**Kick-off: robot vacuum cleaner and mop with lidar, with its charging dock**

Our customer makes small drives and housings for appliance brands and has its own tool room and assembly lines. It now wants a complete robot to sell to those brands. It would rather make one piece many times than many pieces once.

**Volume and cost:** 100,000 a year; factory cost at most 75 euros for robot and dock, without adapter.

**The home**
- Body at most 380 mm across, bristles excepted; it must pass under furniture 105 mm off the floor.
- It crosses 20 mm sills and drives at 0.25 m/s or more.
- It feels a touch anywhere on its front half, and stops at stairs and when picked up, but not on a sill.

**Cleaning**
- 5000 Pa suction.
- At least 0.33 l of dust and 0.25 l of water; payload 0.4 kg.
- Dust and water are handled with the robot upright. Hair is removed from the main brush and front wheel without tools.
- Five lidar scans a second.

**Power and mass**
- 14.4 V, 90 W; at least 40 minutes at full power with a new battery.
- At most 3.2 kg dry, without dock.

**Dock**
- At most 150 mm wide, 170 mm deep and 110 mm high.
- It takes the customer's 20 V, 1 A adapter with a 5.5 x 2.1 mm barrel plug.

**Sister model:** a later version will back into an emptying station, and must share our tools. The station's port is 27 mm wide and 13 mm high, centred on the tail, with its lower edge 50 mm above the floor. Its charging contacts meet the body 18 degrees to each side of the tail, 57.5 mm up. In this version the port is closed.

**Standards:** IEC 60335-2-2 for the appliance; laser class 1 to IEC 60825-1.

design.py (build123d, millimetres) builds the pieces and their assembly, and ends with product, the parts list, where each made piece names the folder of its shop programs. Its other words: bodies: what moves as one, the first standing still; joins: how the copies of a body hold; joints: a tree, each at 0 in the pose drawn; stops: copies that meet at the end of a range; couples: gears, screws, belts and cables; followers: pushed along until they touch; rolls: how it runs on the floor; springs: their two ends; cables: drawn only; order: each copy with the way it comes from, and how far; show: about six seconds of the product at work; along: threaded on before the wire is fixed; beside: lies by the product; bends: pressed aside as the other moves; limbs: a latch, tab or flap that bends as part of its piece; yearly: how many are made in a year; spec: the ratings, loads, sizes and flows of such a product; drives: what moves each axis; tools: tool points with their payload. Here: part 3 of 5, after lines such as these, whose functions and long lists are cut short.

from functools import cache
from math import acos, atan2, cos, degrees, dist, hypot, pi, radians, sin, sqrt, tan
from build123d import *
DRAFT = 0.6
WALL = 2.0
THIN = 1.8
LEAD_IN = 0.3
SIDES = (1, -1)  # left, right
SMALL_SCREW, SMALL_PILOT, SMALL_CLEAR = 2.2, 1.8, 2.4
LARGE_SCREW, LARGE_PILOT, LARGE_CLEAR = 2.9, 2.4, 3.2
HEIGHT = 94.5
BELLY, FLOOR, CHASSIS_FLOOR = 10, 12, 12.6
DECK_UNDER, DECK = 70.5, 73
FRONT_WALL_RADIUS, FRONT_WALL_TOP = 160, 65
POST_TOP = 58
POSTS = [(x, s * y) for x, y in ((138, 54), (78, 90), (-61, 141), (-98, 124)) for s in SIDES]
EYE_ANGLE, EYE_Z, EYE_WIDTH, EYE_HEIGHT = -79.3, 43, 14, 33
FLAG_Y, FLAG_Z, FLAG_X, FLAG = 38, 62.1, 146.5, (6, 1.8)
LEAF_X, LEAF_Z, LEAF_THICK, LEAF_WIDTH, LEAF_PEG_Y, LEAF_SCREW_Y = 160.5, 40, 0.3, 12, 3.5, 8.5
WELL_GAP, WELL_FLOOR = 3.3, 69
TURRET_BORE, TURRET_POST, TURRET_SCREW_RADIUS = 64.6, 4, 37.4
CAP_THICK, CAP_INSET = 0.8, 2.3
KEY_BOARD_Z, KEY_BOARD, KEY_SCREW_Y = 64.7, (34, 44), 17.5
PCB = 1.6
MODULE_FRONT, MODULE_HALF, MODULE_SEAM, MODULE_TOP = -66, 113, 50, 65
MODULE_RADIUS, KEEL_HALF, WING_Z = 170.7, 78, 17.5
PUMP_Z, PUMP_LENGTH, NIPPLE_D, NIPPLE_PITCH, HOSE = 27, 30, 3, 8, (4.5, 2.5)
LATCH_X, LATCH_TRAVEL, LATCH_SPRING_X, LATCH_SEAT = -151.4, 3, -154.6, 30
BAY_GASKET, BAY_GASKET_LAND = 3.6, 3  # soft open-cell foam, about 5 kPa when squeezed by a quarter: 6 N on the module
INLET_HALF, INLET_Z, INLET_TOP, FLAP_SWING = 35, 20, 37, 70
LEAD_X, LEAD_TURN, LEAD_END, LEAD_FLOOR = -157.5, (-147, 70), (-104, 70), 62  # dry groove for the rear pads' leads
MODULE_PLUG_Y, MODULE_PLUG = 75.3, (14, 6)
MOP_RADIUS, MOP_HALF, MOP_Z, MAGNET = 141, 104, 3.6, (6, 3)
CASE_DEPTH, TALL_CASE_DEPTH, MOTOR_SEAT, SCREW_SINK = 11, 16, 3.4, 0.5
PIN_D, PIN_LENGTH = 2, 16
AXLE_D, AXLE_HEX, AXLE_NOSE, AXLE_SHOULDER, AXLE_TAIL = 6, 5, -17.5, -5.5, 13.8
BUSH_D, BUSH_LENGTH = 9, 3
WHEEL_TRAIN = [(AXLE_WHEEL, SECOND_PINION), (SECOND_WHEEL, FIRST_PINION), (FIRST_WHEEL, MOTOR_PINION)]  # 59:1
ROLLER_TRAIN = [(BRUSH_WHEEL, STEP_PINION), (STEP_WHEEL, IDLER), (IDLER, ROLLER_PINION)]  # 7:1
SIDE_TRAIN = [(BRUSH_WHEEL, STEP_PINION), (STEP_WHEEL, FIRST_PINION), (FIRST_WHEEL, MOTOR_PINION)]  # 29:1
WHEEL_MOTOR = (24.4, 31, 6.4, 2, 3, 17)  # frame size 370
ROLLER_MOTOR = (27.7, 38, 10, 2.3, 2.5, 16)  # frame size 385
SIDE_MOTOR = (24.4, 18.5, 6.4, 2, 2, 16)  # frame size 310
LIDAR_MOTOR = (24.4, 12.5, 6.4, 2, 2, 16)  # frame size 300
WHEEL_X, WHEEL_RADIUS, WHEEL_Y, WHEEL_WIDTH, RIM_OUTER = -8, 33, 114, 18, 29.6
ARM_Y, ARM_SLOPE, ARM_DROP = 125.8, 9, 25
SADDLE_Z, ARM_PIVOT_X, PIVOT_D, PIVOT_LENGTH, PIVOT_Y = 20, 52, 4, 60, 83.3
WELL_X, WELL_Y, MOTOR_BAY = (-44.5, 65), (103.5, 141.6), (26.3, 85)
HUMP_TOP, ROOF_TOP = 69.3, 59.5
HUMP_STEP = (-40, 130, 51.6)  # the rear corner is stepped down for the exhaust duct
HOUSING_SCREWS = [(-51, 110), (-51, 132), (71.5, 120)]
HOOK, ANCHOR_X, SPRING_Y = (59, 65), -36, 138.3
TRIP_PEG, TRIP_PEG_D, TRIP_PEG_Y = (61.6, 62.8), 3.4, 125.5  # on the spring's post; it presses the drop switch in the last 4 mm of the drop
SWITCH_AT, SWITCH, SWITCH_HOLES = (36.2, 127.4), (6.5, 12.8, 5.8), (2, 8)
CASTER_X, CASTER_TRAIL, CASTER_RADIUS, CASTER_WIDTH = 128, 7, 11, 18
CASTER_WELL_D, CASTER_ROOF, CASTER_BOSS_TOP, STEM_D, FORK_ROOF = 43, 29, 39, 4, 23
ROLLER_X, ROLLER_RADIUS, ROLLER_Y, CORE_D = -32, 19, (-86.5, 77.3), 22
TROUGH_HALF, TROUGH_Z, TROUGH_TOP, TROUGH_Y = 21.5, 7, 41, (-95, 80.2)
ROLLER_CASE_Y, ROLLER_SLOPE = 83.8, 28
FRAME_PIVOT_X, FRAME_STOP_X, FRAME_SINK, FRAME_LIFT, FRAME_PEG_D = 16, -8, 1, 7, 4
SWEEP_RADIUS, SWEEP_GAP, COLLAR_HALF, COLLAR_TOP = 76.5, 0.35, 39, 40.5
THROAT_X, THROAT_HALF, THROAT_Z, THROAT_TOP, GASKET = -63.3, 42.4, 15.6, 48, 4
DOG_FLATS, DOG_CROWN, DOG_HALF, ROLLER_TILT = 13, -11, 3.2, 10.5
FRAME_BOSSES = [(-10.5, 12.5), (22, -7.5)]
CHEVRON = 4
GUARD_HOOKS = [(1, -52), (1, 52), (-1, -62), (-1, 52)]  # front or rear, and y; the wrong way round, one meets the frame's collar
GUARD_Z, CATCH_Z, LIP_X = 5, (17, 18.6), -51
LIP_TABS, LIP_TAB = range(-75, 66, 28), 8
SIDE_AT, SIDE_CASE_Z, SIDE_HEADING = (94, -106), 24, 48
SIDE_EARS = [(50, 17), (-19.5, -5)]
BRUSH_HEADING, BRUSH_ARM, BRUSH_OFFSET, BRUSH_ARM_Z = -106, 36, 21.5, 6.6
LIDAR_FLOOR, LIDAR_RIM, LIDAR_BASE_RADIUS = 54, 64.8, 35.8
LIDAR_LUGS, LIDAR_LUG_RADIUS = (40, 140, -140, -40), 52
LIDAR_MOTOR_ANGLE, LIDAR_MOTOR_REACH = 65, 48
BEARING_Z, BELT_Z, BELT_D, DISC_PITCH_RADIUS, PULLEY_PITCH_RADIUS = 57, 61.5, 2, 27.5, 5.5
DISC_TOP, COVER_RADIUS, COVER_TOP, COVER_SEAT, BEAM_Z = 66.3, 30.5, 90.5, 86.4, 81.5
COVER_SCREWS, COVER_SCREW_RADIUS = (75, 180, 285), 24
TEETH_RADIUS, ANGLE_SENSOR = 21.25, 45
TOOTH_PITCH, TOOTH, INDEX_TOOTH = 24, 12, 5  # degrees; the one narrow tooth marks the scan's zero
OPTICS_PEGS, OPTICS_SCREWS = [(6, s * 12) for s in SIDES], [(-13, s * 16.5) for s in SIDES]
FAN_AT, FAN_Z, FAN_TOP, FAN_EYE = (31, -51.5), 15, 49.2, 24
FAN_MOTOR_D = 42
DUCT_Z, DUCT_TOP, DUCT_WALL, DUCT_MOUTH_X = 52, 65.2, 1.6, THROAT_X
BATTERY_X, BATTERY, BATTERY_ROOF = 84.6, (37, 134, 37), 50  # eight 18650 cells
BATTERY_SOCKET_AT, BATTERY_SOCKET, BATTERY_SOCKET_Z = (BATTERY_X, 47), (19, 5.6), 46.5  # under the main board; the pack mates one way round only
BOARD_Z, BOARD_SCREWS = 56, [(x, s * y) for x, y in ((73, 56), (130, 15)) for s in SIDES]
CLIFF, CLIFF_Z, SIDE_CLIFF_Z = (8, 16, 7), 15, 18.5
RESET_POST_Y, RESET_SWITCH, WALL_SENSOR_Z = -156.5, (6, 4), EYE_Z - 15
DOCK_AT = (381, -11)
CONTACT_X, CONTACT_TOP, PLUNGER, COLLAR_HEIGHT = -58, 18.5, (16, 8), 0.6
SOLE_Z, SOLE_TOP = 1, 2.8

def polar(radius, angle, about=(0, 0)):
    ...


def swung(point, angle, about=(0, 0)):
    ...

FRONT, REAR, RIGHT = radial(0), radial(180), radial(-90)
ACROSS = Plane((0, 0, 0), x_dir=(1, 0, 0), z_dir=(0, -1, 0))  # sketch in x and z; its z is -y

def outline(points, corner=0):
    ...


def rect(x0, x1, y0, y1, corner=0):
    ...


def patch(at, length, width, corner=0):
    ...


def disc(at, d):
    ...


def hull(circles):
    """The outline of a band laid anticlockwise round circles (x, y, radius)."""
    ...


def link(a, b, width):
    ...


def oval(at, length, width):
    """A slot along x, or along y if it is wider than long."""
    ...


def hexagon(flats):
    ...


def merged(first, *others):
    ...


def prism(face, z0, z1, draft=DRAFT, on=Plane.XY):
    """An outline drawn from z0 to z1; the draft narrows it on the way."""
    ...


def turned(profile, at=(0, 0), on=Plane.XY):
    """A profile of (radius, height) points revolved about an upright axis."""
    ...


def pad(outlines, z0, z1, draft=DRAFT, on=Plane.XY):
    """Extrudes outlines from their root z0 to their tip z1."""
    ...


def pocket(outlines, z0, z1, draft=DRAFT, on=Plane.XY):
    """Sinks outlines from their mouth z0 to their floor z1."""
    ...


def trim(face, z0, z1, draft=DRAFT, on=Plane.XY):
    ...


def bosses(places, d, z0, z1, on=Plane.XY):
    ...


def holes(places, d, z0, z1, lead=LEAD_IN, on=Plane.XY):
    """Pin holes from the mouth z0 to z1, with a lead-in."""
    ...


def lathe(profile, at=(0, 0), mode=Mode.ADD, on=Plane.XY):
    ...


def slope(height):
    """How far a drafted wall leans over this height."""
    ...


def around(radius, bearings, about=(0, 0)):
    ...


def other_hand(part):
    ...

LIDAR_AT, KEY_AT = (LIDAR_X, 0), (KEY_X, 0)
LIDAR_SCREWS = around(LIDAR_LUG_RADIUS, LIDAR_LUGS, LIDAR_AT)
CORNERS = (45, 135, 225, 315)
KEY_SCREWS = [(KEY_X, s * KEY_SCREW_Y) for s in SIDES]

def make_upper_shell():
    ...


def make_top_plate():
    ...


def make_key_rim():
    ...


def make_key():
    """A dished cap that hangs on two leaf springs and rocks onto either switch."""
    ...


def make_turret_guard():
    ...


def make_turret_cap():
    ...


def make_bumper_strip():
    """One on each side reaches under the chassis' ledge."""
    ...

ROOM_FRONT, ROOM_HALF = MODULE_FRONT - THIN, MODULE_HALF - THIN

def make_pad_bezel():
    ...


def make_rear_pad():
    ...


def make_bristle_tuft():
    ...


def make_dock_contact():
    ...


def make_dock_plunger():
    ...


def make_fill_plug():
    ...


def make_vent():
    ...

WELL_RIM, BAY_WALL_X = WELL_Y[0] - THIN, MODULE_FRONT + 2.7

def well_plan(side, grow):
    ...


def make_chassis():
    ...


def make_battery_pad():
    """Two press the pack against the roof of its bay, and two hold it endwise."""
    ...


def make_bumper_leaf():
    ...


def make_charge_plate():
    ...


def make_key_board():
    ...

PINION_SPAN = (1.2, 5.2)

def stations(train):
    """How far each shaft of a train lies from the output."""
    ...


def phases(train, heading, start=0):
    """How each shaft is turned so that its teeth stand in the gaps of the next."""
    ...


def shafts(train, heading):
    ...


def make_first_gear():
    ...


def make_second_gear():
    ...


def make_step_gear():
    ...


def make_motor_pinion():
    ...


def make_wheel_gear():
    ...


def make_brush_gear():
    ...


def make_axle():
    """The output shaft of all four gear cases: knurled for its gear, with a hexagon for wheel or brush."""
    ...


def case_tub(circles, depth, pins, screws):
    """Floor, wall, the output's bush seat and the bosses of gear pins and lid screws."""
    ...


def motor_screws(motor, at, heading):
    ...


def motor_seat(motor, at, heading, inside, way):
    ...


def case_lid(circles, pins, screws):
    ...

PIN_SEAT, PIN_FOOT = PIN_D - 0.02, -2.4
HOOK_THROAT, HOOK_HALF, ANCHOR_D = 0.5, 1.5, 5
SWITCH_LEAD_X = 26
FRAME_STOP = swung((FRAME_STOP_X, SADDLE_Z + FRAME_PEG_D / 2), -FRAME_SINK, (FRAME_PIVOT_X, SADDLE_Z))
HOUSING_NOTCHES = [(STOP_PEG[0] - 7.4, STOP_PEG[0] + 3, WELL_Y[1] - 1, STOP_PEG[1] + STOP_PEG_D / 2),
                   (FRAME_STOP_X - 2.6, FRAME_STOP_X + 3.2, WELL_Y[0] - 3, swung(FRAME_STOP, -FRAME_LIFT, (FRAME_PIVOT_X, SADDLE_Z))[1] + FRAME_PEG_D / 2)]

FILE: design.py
def housing_notches():
    """Saddles of the two pivots, and the notches that end their swings."""
    return [prism(disc((ARM_PIVOT_X, SADDLE_Z), PIVOT_D + 0.1), -80, -150, 0, ACROSS), prism(disc((FRAME_PIVOT_X, SADDLE_Z), FRAME_PEG_D + 0.2), -100, -105, 0, ACROSS),
            *(prism(rect(x0, x1, y, y + 4), SADDLE_Z, top) for x0, x1, y, top in HOUSING_NOTCHES)]


@cache
def make_left_housing():
    hump = lambda grow: rect(WELL_X[0] - grow, 18 + grow, WELL_Y[0] - grow, ARM_Y - 1.4 + grow, 3 + grow)
    step = lambda grow: rect(-60, HUMP_STEP[0] + grow, 90, HUMP_STEP[1] + grow)
    lugs = [link(p, (p[0] + (4.9 if p[0] < 0 else -4.9), p[1]), 7) for p in HOUSING_SCREWS]
    with BuildPart() as housing:
        pad(well_plan(1, THIN), SADDLE_Z, ROOF_TOP)
        pad(hump(THIN), SADDLE_Z, HUMP_TOP)
        pad(lugs, SADDLE_Z, SADDLE_Z + WALL)
        pocket(step(0), HUMP_TOP, HUMP_STEP[2])
        shoulder = prism(step(THIN), HUMP_TOP, HUMP_STEP[2] - THIN)
        add([prism(well_plan(1, 0), SADDLE_Z, ROOF_TOP - THIN) - shoulder, prism(hump(0), SADDLE_Z, HUMP_TOP - THIN) - shoulder], mode=Mode.SUBTRACT)
        holes(HOUSING_SCREWS, LARGE_CLEAR, SADDLE_Z + WALL, SADDLE_Z, 0)
        # pegs and lead fork of the drop switch, spring anchor, and the ways for the spring's post and the motor's lead
        for s in SIDES:
            r = SWITCH_HOLES[0] / 2 + 0.025
            lathe([(0, ROOF_TOP), (r, ROOF_TOP), (r, ROOF_TOP + 4.5), (r - LEAD_IN, ROOF_TOP + 5), (0, ROOF_TOP + 5)], (SWITCH_AT[0], SWITCH_AT[1] + s * SWITCH_HOLES[1] / 2))
        pad([patch((SWITCH_LEAD_X + s * 2, 114), 1.3, 6) for s in SIDES], ROOF_TOP, ROOF_TOP + 6)
        anchor, seat = (ANCHOR_X + HOOK_THROAT + ANCHOR_D / 2 - 0.05, SPRING_Y), HOOK[1] - HOOK_THROAT
        bosses([anchor], ANCHOR_D, ROOF_TOP, DECK_UNDER - 1.2)
        gusset = outline([(anchor[0], ROOF_TOP), (anchor[0], seat), (ANCHOR_X - 2, seat), (WELL_X[0], ROOF_TOP)])
        add(prism(gusset, -150, -130, 0, ACROSS) & prism(rect(-60, 0, SPRING_Y - 1, SPRING_Y + 1), ROOF_TOP, DECK))
        post_way = merged(rect(37, HOOK[0] + 5.2, SPRING_Y - 2, SPRING_Y + 2), rect(HOOK[0] + 0.2, HOOK[0] + 5.2, TRIP_PEG_Y - 0.6, SPRING_Y))
        pocket([post_way, rect(34, 54, 86, 93, 2)], ROOF_TOP, ROOF_TOP - THIN, 0)
        add(housing_notches(), mode=Mode.SUBTRACT)
    return housing.part


def make_right_housing():
    return other_hand(make_left_housing())


WHEEL_INNER = WHEEL_Y - WHEEL_WIDTH / 2 - ARM_Y
WHEEL_OUTER = WHEEL_INNER + WHEEL_WIDTH
WHEEL_MIDDLE = (WHEEL_INNER + WHEEL_OUTER) / 2
TREADS, TREAD_DEPTH, RIM_KEYS = 24, 1.2, 12
RIM_FACE = [(RIM_OUTER - 0.2, WHEEL_INNER), (RIM_OUTER, WHEEL_MIDDLE), (RIM_OUTER - 0.2, WHEEL_OUTER)]

def rim_keys():
    """Studs round the rim that lock the tread, which is moulded over them, against turning and walking off."""
    stud = [(RIM_OUTER - 0.8, -2), (RIM_OUTER + 0.8, -2), (RIM_OUTER + 0.8, 2), (RIM_OUTER - 0.8, 2)]
    return [prism(outline([swung(p, 360 * k / RIM_KEYS) for p in stud]), WHEEL_MIDDLE, WHEEL_MIDDLE + s * 2.5, 2) for k in range(RIM_KEYS) for s in SIDES]


def make_wheel():
    """Its rim reaches round the gear case's bosses as a labyrinth against hair."""
    with BuildPart() as wheel:
        lathe([(0, WHEEL_INNER + 1.5), (4, WHEEL_INNER + 1.5), (4.5, WHEEL_INNER), *RIM_FACE, (RIM_OUTER - 1.7, WHEEL_OUTER),
               (RIM_OUTER - 1.9, WHEEL_INNER + 2), (5.4, WHEEL_INNER + 2), (5.2, AXLE_SHOULDER), (0, AXLE_SHOULDER)])
        add(rim_keys())
        pad([link(polar(4.6, a), polar(RIM_OUTER - 1.8, a), 1.4) for a in range(30, 360, 60)], WHEEL_INNER + 2, AXLE_SHOULDER - 3)
        pocket(hexagon(AXLE_HEX + 0.35), AXLE_SHOULDER, AXLE_NOSE)
        holes([(0, 0)], 2.7, AXLE_NOSE, WHEEL_INNER, 0)
    return wheel.part


def make_tyre():
    groove = WHEEL_RADIUS - TREAD_DEPTH
    with BuildPart() as tyre:
        lathe([*RIM_FACE[::-1], (WHEEL_RADIUS - 0.8, WHEEL_INNER), (WHEEL_RADIUS, WHEEL_INNER + 0.8), (WHEEL_RADIUS, WHEEL_OUTER - 0.8), (WHEEL_RADIUS - 0.8, WHEEL_OUTER)])
        add(rim_keys(), mode=Mode.SUBTRACT)
        for face, stagger in ((WHEEL_INNER, 0), (WHEEL_OUTER, 0.5)):
            gap = [(groove, -1.3), (WHEEL_RADIUS + 1, -2), (WHEEL_RADIUS + 1, 2), (groove, 1.3)]
            pocket([outline([swung(p, 360 * (k + stagger) / TREADS) for p in gap]) for k in range(TREADS)], face, WHEEL_MIDDLE)
    return tyre.part


# Main brush: its gear case is drawn about the roller's axis and mirrored for the left side
on_roller = lambda x, z: (x - ROLLER_X, z - ROLLER_RADIUS)
ROLLER_SHAFTS, ROLLER_PIVOT, ROLLER_LID_SCREW = shafts(ROLLER_TRAIN, ROLLER_SLOPE), on_roller(FRAME_PIVOT_X, SADDLE_Z), (18, 27)
ROLLER_CIRCLES = [(0, 0, 13.6), (*FRAME_BOSSES[1], 4.6), (*ROLLER_PIVOT, 4.4), (*ROLLER_SHAFTS[3], 15), (*ROLLER_LID_SCREW, 3.2), (*FRAME_BOSSES[0], 4.6)]
PEG_END = WELL_Y[0] - 0.1
FRAME_PARTING = CATCH_Z[0]


def make_roller_case():
    with BuildPart() as case:
        case_tub(ROLLER_CIRCLES, CASE_DEPTH, ROLLER_SHAFTS[1:3], [ROLLER_LID_SCREW])
        motor_seat(ROLLER_MOTOR, ROLLER_SHAFTS[3], ROLLER_SLOPE, 0, -1)
        holes(ROLLER_SHAFTS[1:3], PIN_SEAT, 0.3, PIN_FOOT)
        holes(FRAME_BOSSES, 5.2, -THIN, 0)
    return other_hand(case.part)


def make_roller_case_lid():
    face = CASE_DEPTH + THIN
    with BuildPart() as lid:
        case_lid(ROLLER_CIRCLES, ROLLER_SHAFTS[1:3], [*FRAME_BOSSES, ROLLER_LID_SCREW])
        pad(oval(ROLLER_PIVOT, 7.6, 2.4), face, WELL_RIM - 0.3 - ROLLER_CASE_Y)
        bosses([ROLLER_PIVOT, on_roller(*FRAME_STOP)], FRAME_PEG_D + 0.1, face, PEG_END - ROLLER_CASE_Y)
    return other_hand(lid.part)


def trough(grow):
    """The hood over the roller, seen from the side."""
    half, top, lean = TROUGH_HALF + grow, TROUGH_TOP + grow, slope(TROUGH_TOP)
    points = [(ROLLER_X - half, 0), (ROLLER_X + half, 0), (ROLLER_X + half - lean, top), (ROLLER_X - half + lean, top)]
    face = outline(points)
    face = face.fillet_2d(17.5 + grow, [face.vertices().sort_by_distance((*points[2], 0))[0]])
    face = face.fillet_2d(2 + grow, [face.vertices().sort_by_distance((*points[3], 0))[0]])
    return prism(face, -110, 110, 0, ACROSS) & prism(rect(-80, 20, TROUGH_Y[0] - grow, TROUGH_Y[1] + grow), TROUGH_Z, 60)


FRAME_REAR, FRAME_FRONT = ROLLER_X - TROUGH_HALF - THIN, ROLLER_X + TROUGH_HALF + THIN
FRAME_RIGHT, FRAME_LEFT = TROUGH_Y[0] - THIN + 0.4, TROUGH_Y[1] + THIN
CAP_HALF, CAP_FACE = 7, ROLLER_Y[0] - 1.8
FRAME_SCREWS = [(ROLLER_X + x, ROLLER_RADIUS + z) for x, z in FRAME_BOSSES]


def throat_plan(grow):
    return rect(-INLET_HALF - grow, INLET_HALF + grow, INLET_Z - grow, INLET_TOP + grow, 3 + grow)


def swept(radius):
    """The room within this radius of the frame's pivot."""
    return prism(disc((FRAME_PIVOT_X, SADDLE_Z), 2 * radius), -60, 60, 0, ACROSS)


COLLAR_HOLLOW = rect(FRAME_REAR - 2.8, FRAME_REAR, 2 - COLLAR_HALF, COLLAR_HALF - 2)


def make_brush_frame():
    """Its outlet ends in a collar curved about the pivot, which covers the throat at every height."""
    with BuildPart() as frame:
        add(trough(THIN))
        pad(rect(FRAME_REAR + 1, FRAME_FRONT + 2.4, TROUGH_Y[1] - 0.4, FRAME_LEFT + 1), TROUGH_Z, FRAME_PARTING)
        add(trough(THIN).moved(Location((0, 1, 0))) & prism(rect(-80, 20, 70, 100), 0, 60, 0))
        pad(rect(FRAME_FRONT - 1.4, FRAME_PIVOT_X + 4.4, FRAME_RIGHT - 1, FRAME_RIGHT + 2.4), FRAME_PARTING, SADDLE_Z + 5)
        trim(rect(-80, 40, FRAME_RIGHT, FRAME_LEFT), 0, 60, 0)
        pad([rect(ROLLER_X, ROLLER_X + s * (TROUGH_HALF + THIN + 1), y - 7, y + 7) for s, y in GUARD_HOOKS], *CATCH_Z, 0)
        add(prism(rect(-COLLAR_HALF, COLLAR_HALF, TROUGH_Z, COLLAR_TOP), -FRAME_REAR - 1.2, -THROAT_X, on=REAR) & swept(SWEEP_RADIUS))
        pocket(COLLAR_HOLLOW, TROUGH_Z, INLET_Z - THIN)
        add(trough(0), mode=Mode.SUBTRACT)
        pocket(throat_plan(0), -THROAT_X, -FRAME_REAR - 3, on=REAR)
        # slot for the roller's end cap
        pad([rect(ROLLER_X + s * CAP_HALF, ROLLER_X + s * (CAP_HALF + 2), TROUGH_Y[0] - 1, CAP_FACE) for s in SIDES], TROUGH_TOP + 0.2, TROUGH_Z + 1)
        pad(rect(ROLLER_X - 0.9, ROLLER_X + 0.9, TROUGH_Y[0] - 1, CAP_FACE), TROUGH_TOP + 0.2, ROLLER_RADIUS + CAP_HALF + 0.1)
        # pivot and stop pegs on the right; pilots and bosses for the gear case on the left
        pad([oval((FRAME_PIVOT_X, SADDLE_Z), 7.6, 2.4), oval((FRAME_STOP[0], FRAME_STOP[1] - 1), 2.4, 7)], -FRAME_RIGHT, WELL_RIM - 0.3, on=ACROSS)
        bosses([(FRAME_PIVOT_X, SADDLE_Z), FRAME_STOP], FRAME_PEG_D + 0.1, -FRAME_RIGHT, PEG_END, ACROSS)
        bosses(FRAME_SCREWS, 5, -FRAME_LEFT, -ROLLER_CASE_Y - CASE_DEPTH + 0.03, ACROSS)
        holes(FRAME_SCREWS, SMALL_PILOT, -ROLLER_CASE_Y - CASE_DEPTH + 0.03, -ROLLER_CASE_Y - 3, on=ACROSS)
        for (x, z), d in zip(ROLLER_SHAFTS, (DOG_FLATS + 2.4, 5.3)):
            holes([(ROLLER_X + x, ROLLER_RADIUS + z)], d, -FRAME_LEFT, -TROUGH_Y[1] + 0.5, on=ACROSS)
    return frame.part


def throat_block():
    return prism(rect(-THROAT_HALF, THROAT_HALF, THROAT_Z, THROAT_TOP), THROAT_X, FRAME_REAR + 2, on=FRONT)


def make_throat():
    """Stands in the bay's wall, between the frame's collar and the bin's inlet."""
    face, band = SWEEP_RADIUS + SWEEP_GAP, INLET_TOP + 4.2
    with BuildPart() as throat:
        add(throat_block())
        add(prism(rect(-50, 50, band, THROAT_TOP + 1), THROAT_X, FRAME_REAR, on=FRONT) - swept(face + THIN), mode=Mode.SUBTRACT)
        add(swept(face), mode=Mode.SUBTRACT)
        ears = [prism(rect(s * (THROAT_HALF - 1), s * (THROAT_HALF + 4.4), THROAT_Z + 1.4, band - 1), THROAT_X, THROAT_X + THIN, on=FRONT) for s in SIDES]
        feet = [prism(rect(THROAT_X - 1, THROAT_X + 0.5, s * (THROAT_HALF + 0.7), s * (THROAT_HALF + 4.3)), THROAT_Z + 1.5, band - 1.1, 0) for s in SIDES]
        add(ears + [foot - prism(rect(-125, BAY_WALL_X + 0.05, -60, 60), BELLY, DUCT_Z) for foot in feet])
        pocket(throat_plan(0), FRAME_REAR, THROAT_X, on=FRONT)
    return throat.part


def make_throat_gasket():
    with BuildPart() as gasket:
        pad(throat_plan(BAY_GASKET_LAND), 0, BAY_GASKET, 0)
        pocket(throat_plan(0), BAY_GASKET, 0, 0)
    return gasket.part


HOOK_REACH, BARB_Z = TROUGH_HALF + THIN + 1.2, CATCH_Z[1] + 0.9
GUARD_WINDOWS = [patch((ROLLER_X + s * (HOOK_REACH - 0.85), y), 2, 11 if s > 0 else 30) for s, y in GUARD_HOOKS]
BARB_SEAT, TAB_Z = CATCH_Z[1] + 0.1, 3.2


def make_brush_guard():
    """Two barbs with 35 degree backs hold its front. Two square-backed catches on torsion bars lock its rear, and let go when their tabs are pinched toward the roller."""
    reach = HOOK_REACH
    shank = [(reach + 0.15, TROUGH_Z), (reach + 1.6, TROUGH_Z), (reach + 1.25, BARB_Z + 2.6), (reach + 0.5, BARB_Z + 2.6), (reach - 0.8, BARB_Z + 0.4)]
    backs = {1: [(reach - 0.8, BARB_Z), (reach, BARB_Z - 1.15)], -1: [(reach - 0.8, BARB_SEAT), (reach, BARB_SEAT)]}
    with BuildPart() as guard:
        pad(rect(ROLLER_X - reach - 2.6, ROLLER_X + reach + 2.6, FRAME_RIGHT, FRAME_LEFT - 0.3, 3), TROUGH_Z, GUARD_Z, 35)
        pad([rect(ROLLER_X - reach - 3.5, ROLLER_X - reach - 0.9, y - 7, y + 7, 0.8) for s, y in GUARD_HOOKS if s < 0], TROUGH_Z, TAB_Z)
        pocket(rect(ROLLER_X - 15.8, ROLLER_X + 15.8, ROLLER_Y[0] - 0.5, ROLLER_Y[1] + 0.5, 2), TROUGH_Z, GUARD_Z, 0)
        pocket(GUARD_WINDOWS, TROUGH_Z, GUARD_Z, 0)
        pocket(rect(LIP_X - 0.55, LIP_X + 0.55, ROLLER_Y[0] + 4, ROLLER_Y[1] - 4), GUARD_Z, GUARD_Z + 1, 0)
        pocket([patch((LIP_X, y), 1.1, LIP_TAB + 0.1) for y in LIP_TABS], GUARD_Z, TROUGH_Z, 0)
        add([prism(outline([(ROLLER_X + s * x, z) for x, z in shank + backs[s]]), -y - 6, -y + 6, 0, ACROSS) & prism(rect(-70, 0, y - 5, y + 5), TROUGH_Z, 30) for s, y in GUARD_HOOKS])
    return guard.part


def make_guard_lip():
    """Its barbed tabs are pulled through the guard."""
    neck, barb = LIP_TAB / 2, LIP_TAB / 2 + 0.8
    half = [(neck, GUARD_Z), (neck, TROUGH_Z), (barb, TROUGH_Z), (neck - 1, TROUGH_Z + 2)]
    with BuildPart() as lip:
        pad(rect(ROLLER_Y[0] + 4.2, ROLLER_Y[1] - 4.2, 0, GUARD_Z + 1), 0, 1, 0)
        pad([outline([(y + a, z) for a, z in half] + [(y - a, z) for a, z in half[::-1]]) for y in LIP_TABS], 0, 1, 0)
    return lip.part


BLADE_ROOT, BLADE_FOOT, BLADE_COLLAR, ROLLER_BORE, DOG_SOCKET = 9.6, 4, (3.2, 6.2), 16.4, 15.3
ALONG = Plane((0, 0, 0), x_dir=(1, 0, 0), z_dir=(0, 1, 0))  # its z is y


def chevron(thick, shorter=0):
    y0, y1 = ROLLER_Y[0] + 4 + shorter, ROLLER_Y[1] - 4 - shorter
    spine = [(-CHEVRON, y0), (CHEVRON, (y0 + y1) / 2), (-CHEVRON, y1)]
    return outline([(x + thick / 2, y) for x, y in spine] + [(x - thick / 2, y) for x, y in spine[::-1]])


def blade_bed(outer):
    """The blades' feet and the two collars that tie their ends, which lie sunk in the core; out to this radius."""
    (y0, y1), (near, far), r = ROLLER_Y, BLADE_COLLAR, CORE_D / 2
    sleeve = turned([(BLADE_ROOT, y0), (outer, y0), (outer, y1), (BLADE_ROOT, y1)], on=ALONG)
    feet = [prism(chevron(BLADE_FOOT), r + 1, 5, 1).rotate(Axis.Y, a) for a in (0, 180)]
    collars = [turned([(r + 1, y + s * (near - 0.2)), (r + 1, y + s * (far + 0.2)), (r - 2, y + s * (far - 0.4)), (r - 2, y + s * (near + 0.4))], on=ALONG) for y, s in zip(ROLLER_Y, SIDES)]
    return sleeve & collars[0].fuse(collars[1], *feet)


def make_roller_core():
    (y0, y1), r = ROLLER_Y, CORE_D / 2
    with BuildPart() as core:
        lathe([(0, y0), (r + 2.5, y0), (r + 2.5, y0 + 1.5), (r, y0 + 2.2), (r, y1 - 2.2), (r + 2.5, y1 - 1.5), (r + 2.5, y1), (0, y1)], on=ALONG)
        pocket(disc((0, 0), ROLLER_BORE), y0, y1 - DOG_SOCKET - WALL, on=ALONG)
        pocket(hexagon(DOG_FLATS + 0.45), y1, y1 - DOG_SOCKET, on=ALONG)
        add(blade_bed(r + 0.5), mode=Mode.SUBTRACT)
    return core.part


def make_roller_dog():
    """A crowned hexagon on the axle: the roller tilts on it far enough to be drawn off."""
    with BuildPart() as dog:
        for end in (AXLE_SHOULDER, AXLE_NOSE - 1.6):
            bosses([(0, 0)], 9, DOG_CROWN, end)
        for s in SIDES:
            pad(hexagon(DOG_FLATS), DOG_CROWN, DOG_CROWN + s * DOG_HALF, ROLLER_TILT + 0.5)
        pocket(hexagon(AXLE_HEX + 0.3), AXLE_SHOULDER, AXLE_NOSE)
        holes([(0, 0)], 2.7, AXLE_NOSE, AXLE_NOSE - 1.6, 0)
    return dog.part


def make_roller_blade():
    """Both blades are one shot, moulded over the core."""
    with BuildPart() as blade:
        add([prism(chevron(1.6, 0.6), 8, ROLLER_RADIUS, 1).rotate(Axis.Y, a) for a in (0, 180)])
        trim(disc((0, 0), 2 * ROLLER_RADIUS - 0.1), -100, 100, 0, ALONG)
        holes([(0, 0)], BLADE_ROOT + CORE_D / 2, -100, 100, 0, ALONG)
        add(blade_bed(CORE_D / 2))
    return blade.part


def make_bristle_row():
    with BuildPart() as row:
        pad(chevron(2.4), 8, ROLLER_RADIUS, 0)
        trim(disc((0, 0), 2 * ROLLER_RADIUS - 0.04), -100, 100, 0, ALONG)
        holes([(0, 0)], CORE_D + 0.04, -100, 100, 0, ALONG)
        pocket([rect(-9, 9, y - 1.2, y + 1.2) for y in range(-77, 72, 6)], ROLLER_RADIUS, CORE_D / 2 + 1, 0)
    return row.part


def make_roller_plug():
    r = ROLLER_BORE / 2
    with BuildPart() as plug:
        lathe([(0, -6.4), (AXLE_D / 2 - 0.4, -6.4), (AXLE_D / 2 - 0.05, -6), (AXLE_D / 2 - 0.05, -1.6), (r + 2, -1.6), (r + 2, 0), (r + 0.03, 0), (r - slope(5) + 0.03, 5), (r - 0.5, 5.5),
               (r - 1.7, 5.5), (r - 1.8, 0), (1.3, 0), (1.2, -4.6), (0, -4.6)])
    return plug.part


def make_roller_cap():
    """Holds the far bush; it drops into the frame's slot, and the guard keeps it there."""
    depth = CAP_FACE - TROUGH_Y[0] - 0.5
    with BuildPart() as cap:
        pad(rect(0.15 - CAP_HALF, CAP_HALF - 0.15, TROUGH_Z - ROLLER_RADIUS + 0.05, CAP_HALF, 1.5), 0, depth)
        holes([(0, 0)], BUSH_D - 0.04, 0, BUSH_LENGTH)
        holes([(0, 0)], AXLE_D + 0.6, 0, depth - 1.1, 0)
        pocket(rect(-5, 5, TROUGH_Z - ROLLER_RADIUS + 1.8, -6.4, 1), 0, depth - 1.6)
    return cap.part


# Side brush drive, drawn about the brush's axis with its gears along x
SIDE_SHAFTS, SIDE_LID_SCREWS = shafts(SIDE_TRAIN, 0), [(7.5, -12.8), (22.4, 13.4)]
SIDE_CIRCLES = [(0, 0, 13.8), (*SIDE_LID_SCREWS[0], 3.2), (*SIDE_SHAFTS[2], 14.4), (*SIDE_SHAFTS[3], 12.6), (*SIDE_LID_SCREWS[1], 3.2)]
RISE = TALL_CASE_DEPTH - CASE_DEPTH


def make_side_case():
    with BuildPart() as case:
        case_tub(SIDE_CIRCLES, TALL_CASE_DEPTH, SIDE_SHAFTS[1:2], SIDE_LID_SCREWS)
        bosses(SIDE_SHAFTS[2:3], 4.4, 0, RISE + 0.3)
        holes(SIDE_SHAFTS[1:2], PIN_SEAT, 0.3, PIN_FOOT)
        holes(SIDE_SHAFTS[2:3], PIN_SEAT, RISE + 0.3, RISE + PIN_FOOT)
    return case.part


def make_side_case_lid():
    with BuildPart() as lid:
        ears = [link(ear, root, 8) for ear, root in zip(SIDE_EARS, (SIDE_SHAFTS[3], SIDE_SHAFTS[0]))]
        pad(merged(hull(SIDE_CIRCLES), *ears), TALL_CASE_DEPTH, TALL_CASE_DEPTH + THIN, 0)
        bosses(SIDE_SHAFTS[2:3], 5, TALL_CASE_DEPTH + THIN, TALL_CASE_DEPTH + MOTOR_SEAT)
        motor_seat(SIDE_MOTOR, SIDE_SHAFTS[3], 0, TALL_CASE_DEPTH, 1)
        bosses([(0, 0)], 12.4, TALL_CASE_DEPTH, CASE_DEPTH)
        bosses(SIDE_SHAFTS[1:2], 4.4, TALL_CASE_DEPTH, CASE_DEPTH)
        holes([(0, 0)], BUSH_D - 0.04, CASE_DEPTH, CASE_DEPTH + BUSH_LENGTH)
        pocket(disc((0, 0), 8), TALL_CASE_DEPTH + THIN, CASE_DEPTH + BUSH_LENGTH + 1.6)
        holes(SIDE_SHAFTS[1:2], PIN_D + 0.05, CASE_DEPTH, CASE_DEPTH + 2.7)
        holes(SIDE_SHAFTS[2:3], PIN_D + 0.05, TALL_CASE_DEPTH, TALL_CASE_DEPTH + 2.7)
        holes(SIDE_LID_SCREWS + SIDE_EARS, SMALL_CLEAR, TALL_CASE_DEPTH, TALL_CASE_DEPTH + THIN, 0)
    return lid.part


# ---------------------------------------------------------------- caster

CASTER_PIN_D, CASTER_PIN_LENGTH, CHEEK, FORK_SKIRT_Z = 3, 24, 2.4, 16
CLIP_GROOVE, CLIP_THICK = 3.2, 0.6
STEM_PROFILE = [(0, FORK_ROOF - 1.2), (3, FORK_ROOF - 1.2), (3.2, FORK_ROOF - 1), (3.2, FORK_ROOF), (STEM_D / 2, FORK_ROOF), (STEM_D / 2, CASTER_BOSS_TOP + 2.2), (STEM_D / 2 - LEAD_IN, CASTER_BOSS_TOP + 2.5), (0, CASTER_BOSS_TOP + 2.5)]
STEM_GROOVE = (CASTER_BOSS_TOP + 0.15, CASTER_BOSS_TOP + 0.8)


CASTER_SKID = [(0, 5.4, 2), (13.5, 13.4, 2)]  # the cheeks carry the nose's ramp on down to 3.4 above the floor


def pin_seat():
    """A keyhole, open below: the roller and its pin pull out by hand for cleaning."""
    x, z = -CASTER_TRAIL, CASTER_RADIUS
    half = [(1.2, z), (1.2, z - 1.6), (2.2, z - 4), (2.2, 2)]
    return merged(disc((x, z), CASTER_PIN_D - 0.04), outline([(x + a, b) for a, b in half] + [(x - a, b) for a, b in half[::-1]]))


def make_caster_fork():
    r, inner = CASTER_WELL_D / 2 - 1.5, CASTER_WIDTH / 2 + 0.3
    cheek = hull([(-CASTER_TRAIL, CASTER_RADIUS, 4.4), *CASTER_SKID, (CASTER_SKID[1][0] + 0.1, FORK_ROOF - 1, 2), (-12, FORK_ROOF - 1, 2)])
    with BuildPart() as fork:
        lathe([(0, FORK_ROOF), (r - 2.6, FORK_ROOF), (r - 1.8, FORK_ROOF - 1), (r - 1.7, FORK_SKIRT_Z), (r, FORK_SKIRT_Z), (r - 0.1, FORK_ROOF + 0.5), (r - 1.5, FORK_ROOF + 2), (4.2, FORK_ROOF + 2), (4, CASTER_ROOF), (0, CASTER_ROOF)])
        add([prism(cheek, -20, 20, 0, ACROSS) & prism(rect(-30, 30, s * inner, s * (inner + CHEEK + 0.3)), FORK_ROOF + 1, 3) for s in SIDES])
        pocket(pin_seat(), -14, 14, 0, ACROSS)
        holes([(0, 0)], STEM_D - 0.05, FORK_ROOF, CASTER_ROOF)
    return fork.part


def make_caster_roller():
    half, r, bore = CASTER_WIDTH / 2, CASTER_RADIUS, CASTER_PIN_D / 2 + 0.1
    with BuildPart() as roller:
        with BuildSketch(Plane.XZ):
            with BuildLine():
                ThreePointArc((r - 1.5, -half), (r, 0), (r - 1.5, half))
                Polyline((r - 1.5, half), (r - 3, half), (r - 3.2, 1), (bore + 2, 1), (bore + 1.8, half), (bore + 0.12, half), (bore, 2.5), (bore, -2.5), (bore + 0.12, -half),
                         (bore + 1.8, -half), (bore + 2, -1), (r - 3.2, -1), (r - 3, -half), (r - 1.5, -half))
            make_face()
        revolve()
    return roller.part


def make_caster_stem():
    with BuildPart() as stem:
        lathe(STEM_PROFILE)
        lathe([(CLIP_GROOVE / 2, STEM_GROOVE[0]), (3, STEM_GROOVE[0]), (3, STEM_GROOVE[1]), (CLIP_GROOVE / 2, STEM_GROOVE[1])], mode=Mode.SUBTRACT)
    return stem.part


# ---------------------------------------------------------------- lidar, drawn about its axis

LIDAR_MOTOR_AT = polar(LIDAR_MOTOR_REACH, LIDAR_MOTOR_ANGLE)
LIDAR_BEARING = (20, 32, 7)  # 6804, bonded in its moulded seats
LIDAR_SEAT, COIL_D = LIDAR_FLOOR + THIN, 16.4
COVER_POSTS = around(COVER_SCREW_RADIUS, COVER_SCREWS)
EYES = [(-13, 8), (10, 15)]  # laser and receiver: place across the beam, width


def make_lidar_base():
    plan = lambda inset: hull([(0, 0, LIDAR_BASE_RADIUS - inset), (*LIDAR_MOTOR_AT, 14 - inset)])
    bore, _, width = LIDAR_BEARING
    with BuildPart() as base:
        pad(plan(0), LIDAR_RIM, LIDAR_FLOOR)
        pad([link(polar(30, a), polar(LIDAR_LUG_RADIUS, a), 7) for a in LIDAR_LUGS], LIDAR_RIM, LIDAR_RIM - THIN)
        pocket(plan(1.7), LIDAR_RIM, LIDAR_SEAT)
        lathe([(0, LIDAR_SEAT), (11.6, LIDAR_SEAT), (11.5, BEARING_Z), (bore / 2 - 0.04, BEARING_Z), (bore / 2 - 0.1, BEARING_Z + width - 1), (bore / 2 - 0.4, BEARING_Z + width - 0.5), (0, BEARING_Z + width - 0.5)])
        pocket(disc((0, 0), COIL_D + 0.3), BEARING_Z + width - 0.5, BEARING_Z, 1)
        holes([(0, 0)], COIL_D - 2, BEARING_Z, LIDAR_FLOOR, 0)
        spans = [(a - TOOTH / 2, a - TOOTH / 2 + (TOOTH if a else INDEX_TOOTH)) for a in range(0, 360, TOOTH_PITCH)]
        pad([outline(around(TEETH_RADIUS - 0.75, span) + around(TEETH_RADIUS + 0.75, span[::-1])) for span in spans], LIDAR_SEAT, LIDAR_SEAT + 4)  # teeth for the light barrier
        holes([LIDAR_MOTOR_AT], LIDAR_MOTOR[2] + 0.1, LIDAR_FLOOR, LIDAR_SEAT)
        holes(motor_screws(LIDAR_MOTOR, LIDAR_MOTOR_AT, LIDAR_MOTOR_ANGLE), 2.2, LIDAR_FLOOR, LIDAR_SEAT, 0)
        holes(around(LIDAR_LUG_RADIUS, LIDAR_LUGS), SMALL_CLEAR, LIDAR_RIM, LIDAR_FLOOR, 0)
        holes(around(30.5, (170, 260, 350)), 3, LIDAR_SEAT, LIDAR_FLOOR, 0)  # drains
    return base.part


def belt_groove(pitch):
    """A round-bottomed groove for the belt, as a ring to cut away."""
    return Solid.make_torus(pitch, BELT_D / 2, Plane.XY.offset(BELT_Z))


def make_lidar_disc():
    _, outside, width = LIDAR_BEARING
    seat, under, rim = outside / 2 + 0.04, DISC_TOP - THIN, DISC_PITCH_RADIUS
    with BuildPart() as rotor:
        lathe([(COIL_D / 2 + 0.05, under), (seat - 1.2, under), (seat - 1.2, BEARING_Z + width), (seat, BEARING_Z + width), (seat + 0.07, BEARING_Z + 0.8),
               (seat + 0.4, BEARING_Z + 0.5), (seat + 1.75, BEARING_Z + 0.5),
               (seat + 1.9, under), (rim - 2.6, under), (rim - 2.5, BELT_Z - 2), (rim, BELT_Z - 2), (rim, under), (COVER_RADIUS, under), (COVER_RADIUS, DISC_TOP), (COIL_D / 2 + 0.05, DISC_TOP)])
        add(belt_groove(rim), mode=Mode.SUBTRACT)
        bosses(COVER_POSTS, 4.8, DISC_TOP, COVER_SEAT)
        pocket([disc(p, SMALL_PILOT + 0.1) for p in COVER_POSTS], COVER_SEAT, DISC_TOP + 3, 0.8)
        bosses(OPTICS_PEGS, 2.9, DISC_TOP, DISC_TOP + 3)
        holes(OPTICS_SCREWS, SMALL_CLEAR, under, DISC_TOP, 0)
        holes([polar(TEETH_RADIUS, ANGLE_SENSOR)], 2.8, under, DISC_TOP, 0)
    return rotor.part


def make_lidar_cover():
    with BuildPart() as cover:
        pad(disc((0, 0), 2 * COVER_RADIUS), DISC_TOP, COVER_TOP)
        chamfer(cover.faces().sort_by(Axis.Z)[-1].edges(), 0.8)
        pocket(disc((0, 0), 2 * COVER_RADIUS - 3), DISC_TOP, COVER_TOP - 1.5)
        bosses(COVER_POSTS, 7.4, COVER_TOP - 1.5, COVER_SEAT)
        pocket([disc(p, 4.8) for p in COVER_POSTS], COVER_TOP, COVER_SEAT + 1.6)
        holes(COVER_POSTS, SMALL_CLEAR, COVER_TOP, COVER_SEAT, 0)
        pocket([oval((y, BEAM_Z), width + 1, 8) for y, width in EYES], COVER_RADIUS + 1, 20, 0, FRONT)
    return cover.part


PULLEY_SPAN = (BELT_Z - 3, BELT_Z + 2)


def make_lidar_pulley():
    with BuildPart() as pulley:
        pad(disc((0, 0), 2 * PULLEY_PITCH_RADIUS), BELT_Z - 2, PULLEY_SPAN[1], 0)
        pad(disc((0, 0), 5), BELT_Z - 2, PULLEY_SPAN[0], 0)
        add(belt_groove(PULLEY_PITCH_RADIUS), mode=Mode.SUBTRACT)
        holes([(0, 0)], LIDAR_MOTOR[3] - 0.05, *PULLEY_SPAN, 0.2)
    return pulley.part


def make_lidar_belt():
    path = hull([(0, 0, DISC_PITCH_RADIUS), (*LIDAR_MOTOR_AT, PULLEY_PITCH_RADIUS)]).outer_wire().moved(Location((0, 0, BELT_Z)))
    with BuildPart() as belt:
        with BuildSketch(Plane(path @ 0, z_dir=path % 0)):
            Circle(BELT_D / 2 - 0.01)
        sweep(path=path)
    return belt.part


def make_lidar_optics():
    with BuildPart() as optics:
        pad(rect(-16, 17, -19.5, 19.5, 3), DISC_TOP, COVER_SEAT, 0)
        pad([oval((y, BEAM_Z), width, 7) for y, width in EYES], 17, 21.5, 0, FRONT)
        holes(OPTICS_PEGS, 3, DISC_TOP, DISC_TOP + 4)
        holes(OPTICS_SCREWS, 2, DISC_TOP, DISC_TOP + 6, 0)
    return optics.part


# ---------------------------------------------------------------- bought parts, to their catalogue sizes

def ring(outside, bore, z0, z1):
    with BuildPart() as part:
        lathe([(bore / 2, z0), (outside / 2, z0), (outside / 2, z1), (bore / 2, z1)])
    return part.part


def make_magnet():
    with BuildPart() as magnet:
        pad(disc((0, 0), MAGNET[0]), 0, MAGNET[1], 0)
    return magnet.part


def block(length, width, height, corner=0):
    with BuildPart() as part:
        pad(patch((0, 0), length, width, corner), 0, height, 0)
    return part.part


def pan_head(d, height):
    lathe([(0, 0), (d / 2, 0), (d / 2, 0.5 * height), (0.32 * d, height), (0, height)])
    pocket(merged(patch((0, 0), 0.55 * d, 0.13 * d), patch((0, 0), 0.13 * d, 0.55 * d)), height, 0.45 * height, 0)


def make_tapping_screw(d, length):
    with BuildPart() as screw:
        pan_head(1.9 * d, 0.83 * d)
        lathe([(0, 0), (d / 2, 0), (d / 2, 0.8 * d - length), (0.1 * d, -length), (0, -length)])
    return screw.part


def make_machine_screw(d, length):
    with BuildPart() as screw:
        pan_head(*{2: (4, 1.6), 2.5: (5, 2.1), 3: (5.6, 2.4)}[d])  # ISO 7045
        lathe([(0, 0), (d / 2, 0), (d / 2, 0.12 * d - length), (0.38 * d, -length), (0, -length)])
    return screw.part


def make_dowel(d, length):
    with BuildPart() as pin:
        lathe([(0, 0), (0.4 * d, 0), (d / 2, 0.1 * d), (d / 2, length - 0.1 * d), (0.4 * d, length), (0, length)])
    return pin.part


def make_clip():
    with BuildPart() as clip:
        lathe([(CLIP_GROOVE / 2, 0), (3.5, 0), (3.5, CLIP_THICK), (CLIP_GROOVE / 2, CLIP_THICK)])
        pocket(rect(0, 4, -1.35, 1.35), 0, CLIP_THICK, 0)
    return clip.part


MOTOR_TAP_DEPTH = 4


def make_motor(motor, encoder=False):
    d, length, nose, shaft, screw, pitch = motor
    with BuildPart() as can:
        lathe([(0, 1.5), (nose / 2, 1.5), (nose / 2, 0), (d / 2 - 0.6, 0), (d / 2, -0.6), (d / 2, -length), (0, -length)])
        if encoder:
            pad(disc((0, 0), d - 1), -length, -length - 1.2, 0)
            pad([patch(polar(9.2, a), 3, 3) for a in (135, 225)], -length - 1.2, -length - 3.6, 0)
        else:
            pad([patch((s * 8, 0), 0.5, 2) for s in SIDES], -length, -length - 2.5, 0)
        holes([(0, 0)], shaft + 0.06, 2, -length - 2, 0)
        holes([(0, s * pitch / 2) for s in SIDES], screw, 0, -MOTOR_TAP_DEPTH, 0)
    return can.part


def make_rotor(motor, reach, encoder=False):
    with BuildPart() as rotor:
        pad(disc((0, 0), motor[3]), reach, -motor[1] - 2 * encoder, 0)
        if encoder:
            pad(disc((0, 0), 13), -motor[1] - 1.8, -motor[1] - 3.8, 0)  # eight-pole magnet
    return rotor.part


VOLUTE_Z = 30


def make_blower():
    scroll = lambda inset: hull([(0.5, 0, 24.5 - inset), (-3, 3, 26 - inset)])
    with BuildPart() as blower:
        lathe([(0, FAN_Z), (FAN_MOTOR_D / 2 - 1, FAN_Z), (FAN_MOTOR_D / 2, FAN_Z + 1), (FAN_MOTOR_D / 2, VOLUTE_Z), (0, VOLUTE_Z)])
        pad(merged(scroll(0), rect(-30, -16, -16, 3)), VOLUTE_Z, FAN_TOP, 0)
        pocket(merged(scroll(1.5), rect(-28.5, -18.5, -17, 3)), VOLUTE_Z + 1.5, FAN_TOP - 1.5, 0)
        holes([(0, 0)], FAN_EYE, FAN_TOP, VOLUTE_Z + 2, 0)
        holes([(0, 0)], 3.06, VOLUTE_Z + 2, FAN_Z + 2, 0)
    return blower.part


def make_impeller():
    with BuildPart() as impeller:
        lathe([(0, FAN_Z + 2.2), (1.5, FAN_Z + 2.2), (1.5, VOLUTE_Z + 2.2), (22, VOLUTE_Z + 2.2), (22, VOLUTE_Z + 3.4), (6, VOLUTE_Z + 3.4), (2.5, VOLUTE_Z + 9), (0, VOLUTE_Z + 9)])
        pad([link(polar(9, a), polar(21.3, a - 45), 1) for a in range(0, 360, 40)], VOLUTE_Z + 3.4, FAN_TOP - 2.3, 0)
    return impeller.part


def make_battery():
    length, width, height = BATTERY
    with BuildPart() as pack:
        pad(rect(-length / 2, length / 2, 0, height, 9), -width / 2, width / 2, 0, ACROSS)
        pocket(patch((0, BATTERY_SOCKET_AT[1]), BATTERY_SOCKET[0] + 0.6, BATTERY_SOCKET[1] + 0.6), height, height - BATTERY_ROOF + BATTERY_SOCKET_Z, 0)  # its receptacle, between two cells
    return pack.part


def make_pump():
    with BuildPart() as pump:
        lathe([(0, 0), (7, 0), (7.5, 0.6), (7.5, PUMP_LENGTH), (0, PUMP_LENGTH)])
        pad([disc((s * NIPPLE_PITCH / 2, 0), NIPPLE_D) for s in SIDES], 0, -4, 0)
    return pump.part


def make_light_barrier():
    with BuildPart() as barrier:
        pad(patch((0, 0), 8, 6), 0, 9, 0)
        pocket(patch((0, FLAG_Z - BOARD_Z - PCB), 7, 3.4), 4, -2, 0, FRONT)  # its upright beam crosses 1.5 behind the flag's tip
    return barrier.part


def make_angle_sensor():
    with BuildPart() as barrier:
        pad(patch((0, 0), 6.2, 4), 0, -6.9, 0)
        pocket(patch((0, 0), 3.1, 5), -6.9, -3.4, 0)
        pad(disc((0, 0), 2.6), 0, THIN, 0)  # its pins, up to the ranging head
    return barrier.part


def make_reset_switch():
    side, high = RESET_SWITCH
    with BuildPart() as switch:
        pad(patch((0, 0), side, side), 0, high, 0)
        pad(disc((0, 0), 3.5), high, high + 1, 0)
    return switch.part


def make_battery_socket():
    with BuildPart() as socket:
        pad(patch((0, 0), *BATTERY_SOCKET), BOARD_Z, BATTERY_SOCKET_Z, 0)
        chamfer(socket.faces().sort_by(Axis.Z)[0].edges(), 0.8)
    return socket.part


def make_wall_sensor():
    """Its grooves slide down over the edges of a notch in the chassis' wall, and the shell keeps it there."""
    with BuildPart() as sensor:
        pad(merged(patch((0, 0), 8, 11.3), rect(-1.2, 0.3, -7.5, 7.5), rect(2.85, 4, -7.5, 7.5)), 0, FRONT_WALL_TOP - WALL_SENSOR_Z - 0.05, 0)
        for z in (9, 21):
            lathe([(0, 4), (3, 4), (2.6, 5.4), (1.4, 6.2), (0, 6.4)], (0, z), on=FRONT)
    return sensor.part


def make_module_socket():
    """Its grooves slide down over the edges of a notch in the bay's wall, which takes the module's push."""
    width, height = MODULE_PLUG
    with BuildPart() as socket:
        pad(merged(patch((0, 0), 6, width), rect(-3, -2.42, -width / 2 - 1.5, width / 2 + 1.5), rect(-0.6, 0.6, -width / 2 - 1.5, width / 2 + 1.5)), 0, height, 0)
    return socket.part


def make_drop_switch():
    length, _, height = SWITCH
    with BuildPart() as switch:
        pad(patch((0, 0), *SWITCH[:2]), 0, height, 0)
        holes([(0, s * SWITCH_HOLES[1] / 2) for s in SIDES], SWITCH_HOLES[0], 0, height, 0)
        holes([(0, height / 2)], 2.3, length / 2, 0.6 - length / 2, 0, FRONT)
    return switch.part


def make_lamp():
    with BuildPart() as lamp:
        lathe([(0, -1), (1.9, -1), (1.9, 0), (1.5, 0), (1.5, 1.7), (1, 2.1), (0, 2.2)])
    return lamp.part


def make_foot():
    with BuildPart() as foot:
        lathe([(0, 0), (5, 0), (4.2, -1), (0, -1)])
    return foot.part


def make_coil_spring(spring):
    wire, outer, fitted = spring[:3]
    return ring(outer, outer - 2 * wire, 0, fitted)

# Coil springs: wire, outside diameter, fitted length, free length, active coils
ARM_SPRING = (0.9, 8.2, HOOK[0] - ANCHOR_X, 57, 48)  # 13.6 N, which is 10 N at the tyre and 5 N at full drop
LATCH_SPRING = (0.45, 4.5, LATCH_SEAT - WING_Z, 15.5, 8)
CONTACT_SPRING = (0.35, 4.4, CONTACT_TOP - 2.2 - SOLE_TOP, 16.5, 9)


def make_arm_spring():
    return make_coil_spring(ARM_SPRING)


def make_latch_spring():
    return make_coil_spring(LATCH_SPRING)


def make_contact_spring():
    return make_coil_spring(CONTACT_SPRING)


# ---------------------------------------------------------------- places

FLIP = Rot(180, 0, 0)
DOCK = Location(DOCK_AT)
LIDAR = Location(LIDAR_AT)
CASTER = Pos(CASTER_X, 0, 0)
ROLLER = Pos(ROLLER_X, 0, ROLLER_RADIUS)
SIDE_BRUSH = Location(SIDE_AT, BRUSH_HEADING)
LEFT_ARM, RIGHT_ARM = (Plane((WHEEL_X, s * ARM_Y, WHEEL_RADIUS), x_dir=(1, 0, 0), z_dir=(0, s, 0)).location for s in SIDES)
ROLLER_CASE = Pos(ROLLER_X, ROLLER_CASE_Y, ROLLER_RADIUS) * ALONG.location
SIDE_CASE = Location((*SIDE_AT, SIDE_CASE_Z), (0, 0, SIDE_HEADING))
ARM_CASES = [(LEFT_ARM, -1), (RIGHT_ARM, 1)]  # each with the hand of its drawing


def train_places(case, train, heading, start=0):
    """The place of each shaft of a train, from the output to the motor, turned into mesh."""
    return [case * Location(at, turn) for at, turn in zip(shafts(train, heading), phases(train, heading, start))]


ARM_GEARS = [train_places(case, WHEEL_TRAIN, hand * ARM_SLOPE) for case, hand in ARM_CASES]
ROLLER_GEARS = train_places(ROLLER_CASE, ROLLER_TRAIN, -ROLLER_SLOPE)
SIDE_GEARS = train_places(SIDE_CASE, SIDE_TRAIN, 0, BRUSH_HEADING - SIDE_HEADING)
OVER, TALL_OVER = Pos(0, 0, CASE_DEPTH) * FLIP, Pos(0, 0, TALL_CASE_DEPTH) * FLIP  # a gear put in the other way up
ARM_MOTORS = [case * Location((*polar(stations(WHEEL_TRAIN)[3], hand * ARM_SLOPE), -MOTOR_SEAT), hand * ARM_SLOPE) for case, hand in ARM_CASES]
ROLLER_MOTOR_PLACE = ROLLER_CASE * Location((*polar(stations(ROLLER_TRAIN)[3], -ROLLER_SLOPE), -MOTOR_SEAT), -ROLLER_SLOPE)
SIDE_MOTOR_PLACE = SIDE_CASE * Pos(*SIDE_SHAFTS[3], TALL_CASE_DEPTH + MOTOR_SEAT) * FLIP
LIDAR_MOTOR_PLACE = LIDAR * Location((*LIDAR_MOTOR_AT, LIDAR_FLOOR), LIDAR_MOTOR_ANGLE)
AXLES = [ARM_GEARS[0][0], ARM_GEARS[1][0], ROLLER_GEARS[0], SIDE_GEARS[0]]
BOARD_TOP = BOARD_Z + PCB
LEAVES = [Plane((LEAF_X, s, LEAF_Z), x_dir=(0, s, 0), z_dir=(1, 0, 0)).location for s in SIDES]
ARM_SPRING_ENDS = [((ANCHOR_X, s * SPRING_Y, HOOK[1]), (HOOK[0], s * SPRING_Y, HOOK[1])) for s in SIDES]
SWITCHES = [Pos(SWITCH_AT[0], s * SWITCH_AT[1], ROOF_TOP) for s in SIDES]
SWITCH_PIN = 6.5
WALL_SENSOR = Location((*polar(FRONT_WALL_RADIUS - 3, EYE_ANGLE), WALL_SENSOR_Z), EYE_ANGLE)
FLAP_ROOT = (INLET_TOP - INLET_Z) / 2 - 0.5  # above the flap's middle; the strip above it is glued
FLAP = Pos(ROOM_FRONT - slope(MODULE_SEAM - (INLET_Z + INLET_TOP) / 2 - 2), 0, (INLET_Z + INLET_TOP) / 2 + 2) * Rot(0, DRAFT, 0) * REAR.location
SHAFT_REACH = MOTOR_SEAT + PINION_SPAN[1]

# Plugs of the main board: place, ways, and whether the row runs along y
PLUGS = {"lidar": ((70.5, 42), 6, True), "module": ((70.5, 27), 3, True), "roller": ((72, 17.5), 2, True), "speaker": ((70.5, 9), 2, True), "keys": ((70.5, -2), 4, True),
         "fan": ((72, -19), 6, True), "reset": ((70.5, -32), 2, True), "wall": ((70.5, -42), 4, True), "left wheel": ((89, 57), 8, False), "right wheel": ((89, -57), 8, False),
         "left cliff": ((80, 38), 4, True), "right cliff": ((86, -48), 4, False), "left front cliff": ((129, 41), 4, False), "right front cliff": ((129, -41), 4, False),
         "charge": ((114, 41), 2, False), "side brush": ((114.5, -40.5), 2, False)}
SIDE_ENTRY, SIDE_ENTRY_X, SIDE_ENTRY_Z = ("roller", "fan"), 70, BOARD_TOP + 3.3  # JST XH, lying with their mouths to the rear; the others are upright
PLUG_SERIES = dict.fromkeys(PLUGS, "PH") | dict.fromkeys(SIDE_ENTRY, "XH") | {"side brush": "EH"}  # JST; no signal lead mates with the side brush's 14.4 V header
PLUG_TOP, RUN_Z, LEAD_Z = BOARD_TOP + 8, DECK_UNDER - 2.1, LEAD_FLOOR + 0.7
KEY_PLUG = (-11, 12)
BARRIER_X, RECEIVER_X, WIFI_AT, ANTENNA_AT = 143.5, 145, (116, 0), (46, 108)
DOCK_BEAM = (7, 56)  # the two infrared lamps, level with the robot's receiver
DOCK_PLUGS = {"contacts": (0, 12), "lamp": (9, 74)}

if __name__ == "__main__":
    small_screw, large_screw = make_tapping_screw(SMALL_SCREW, 6.5), make_tapping_screw(LARGE_SCREW, 9.5)
    m2_screw, m2_short_screw, m25_screw, m3_screw = make_machine_screw(2, 6), make_machine_screw(2, 4), make_machine_screw(2.5, 6), make_machine_screw(3, 6)
    gear_pin, pivot_shaft, hinge_pin = make_dowel(PIN_D, PIN_LENGTH), make_dowel(PIVOT_D, PIVOT_LENGTH), make_dowel(PIN_D, 10)
    axle, bush, wheel, tyre = make_axle(), ring(BUSH_D, AXLE_D, 0, BUSH_LENGTH), make_wheel(), make_tyre()
    pinion, first_gear, second_gear, step_gear, wheel_gear, brush_gear = make_motor_pinion(), make_first_gear(), make_second_gear(), make_step_gear(), make_wheel_gear(), make_brush_gear()
    wheel_motor, wheel_rotor = make_motor(WHEEL_MOTOR, True), make_rotor(WHEEL_MOTOR, SHAFT_REACH, True)
    arm_spring, drop_switch, switch_pin = make_arm_spring(), make_drop_switch(), make_dowel(2.2, SWITCH_PIN)
    strip, bristles, tuft, leaf, barrier = make_bumper_strip(), make_bristle_row(), make_bristle_tuft(), make_bumper_leaf(), make_light_barrier()
    cliff_sensor, charge_plate, bezel, rear_pad, magnet = block(*CLIFF, 1), make_charge_plate(), make_pad_bezel(), make_rear_pad(), make_magnet()
    fill_plug, membrane, hose, battery_pad = make_fill_plug(), make_vent(), ring(*HOSE, FLOOR + 2.6, PUMP_Z), make_battery_pad()
    plunger, contact, contact_spring, foot = make_dock_plunger(), make_dock_contact(), make_contact_spring(), make_foot()

    assembly = Compound(children=[
        Location() * make_chassis(),  # Chassis-1
        Location() * make_upper_shell(),  # Upper shell-1
        *[Pos(*p, POST_TOP - WALL) * FLIP * large_screw for p in POSTS],  # Shell screw
        Location() * make_top_plate(),  # Top plate-1
        Location() * make_key_rim(),  # Key rim-1
        Location() * make_key(),  # Key-1
        Pos(*KEY_AT, KEY_BOARD_Z) * make_key_board(),  # Key board-1
        *[Pos(*p, KEY_BOARD_Z) * FLIP * small_screw for p in KEY_SCREWS],  # Key screw
        LIDAR * make_turret_guard(),  # Turret guard-1
        LIDAR * Pos(0, 0, HEIGHT - CAP_THICK) * make_turret_cap(),  # Turret cap-1
        *[LIDAR * Pos(*p, WELL_FLOOR - THIN) * FLIP * small_screw for p in around(TURRET_SCREW_RADIUS, CORNERS)],  # Turret screw

        LIDAR * make_lidar_base(),  # Lidar base-1
        *[Pos(*p, LIDAR_RIM - THIN) * FLIP * small_screw for p in LIDAR_SCREWS],  # Lidar screw
        LIDAR * Pos(0, 0, BEARING_Z) * ring(23.8, LIDAR_BEARING[0], 0, LIDAR_BEARING[2]),  # Bearing inner ring-1
        LIDAR * Pos(0, 0, BEARING_Z) * ring(LIDAR_BEARING[1], 23.9, 0, LIDAR_BEARING[2]),  # Bearing outer ring-1
        LIDAR * make_lidar_disc(),  # Lidar disc-1
        LIDAR * make_lidar_optics(),  # Lidar optics-1
        LIDAR * Rot(0, 0, ANGLE_SENSOR) * Pos(TEETH_RADIUS, 0, DISC_TOP - THIN) * make_angle_sensor(),  # Angle sensor-1
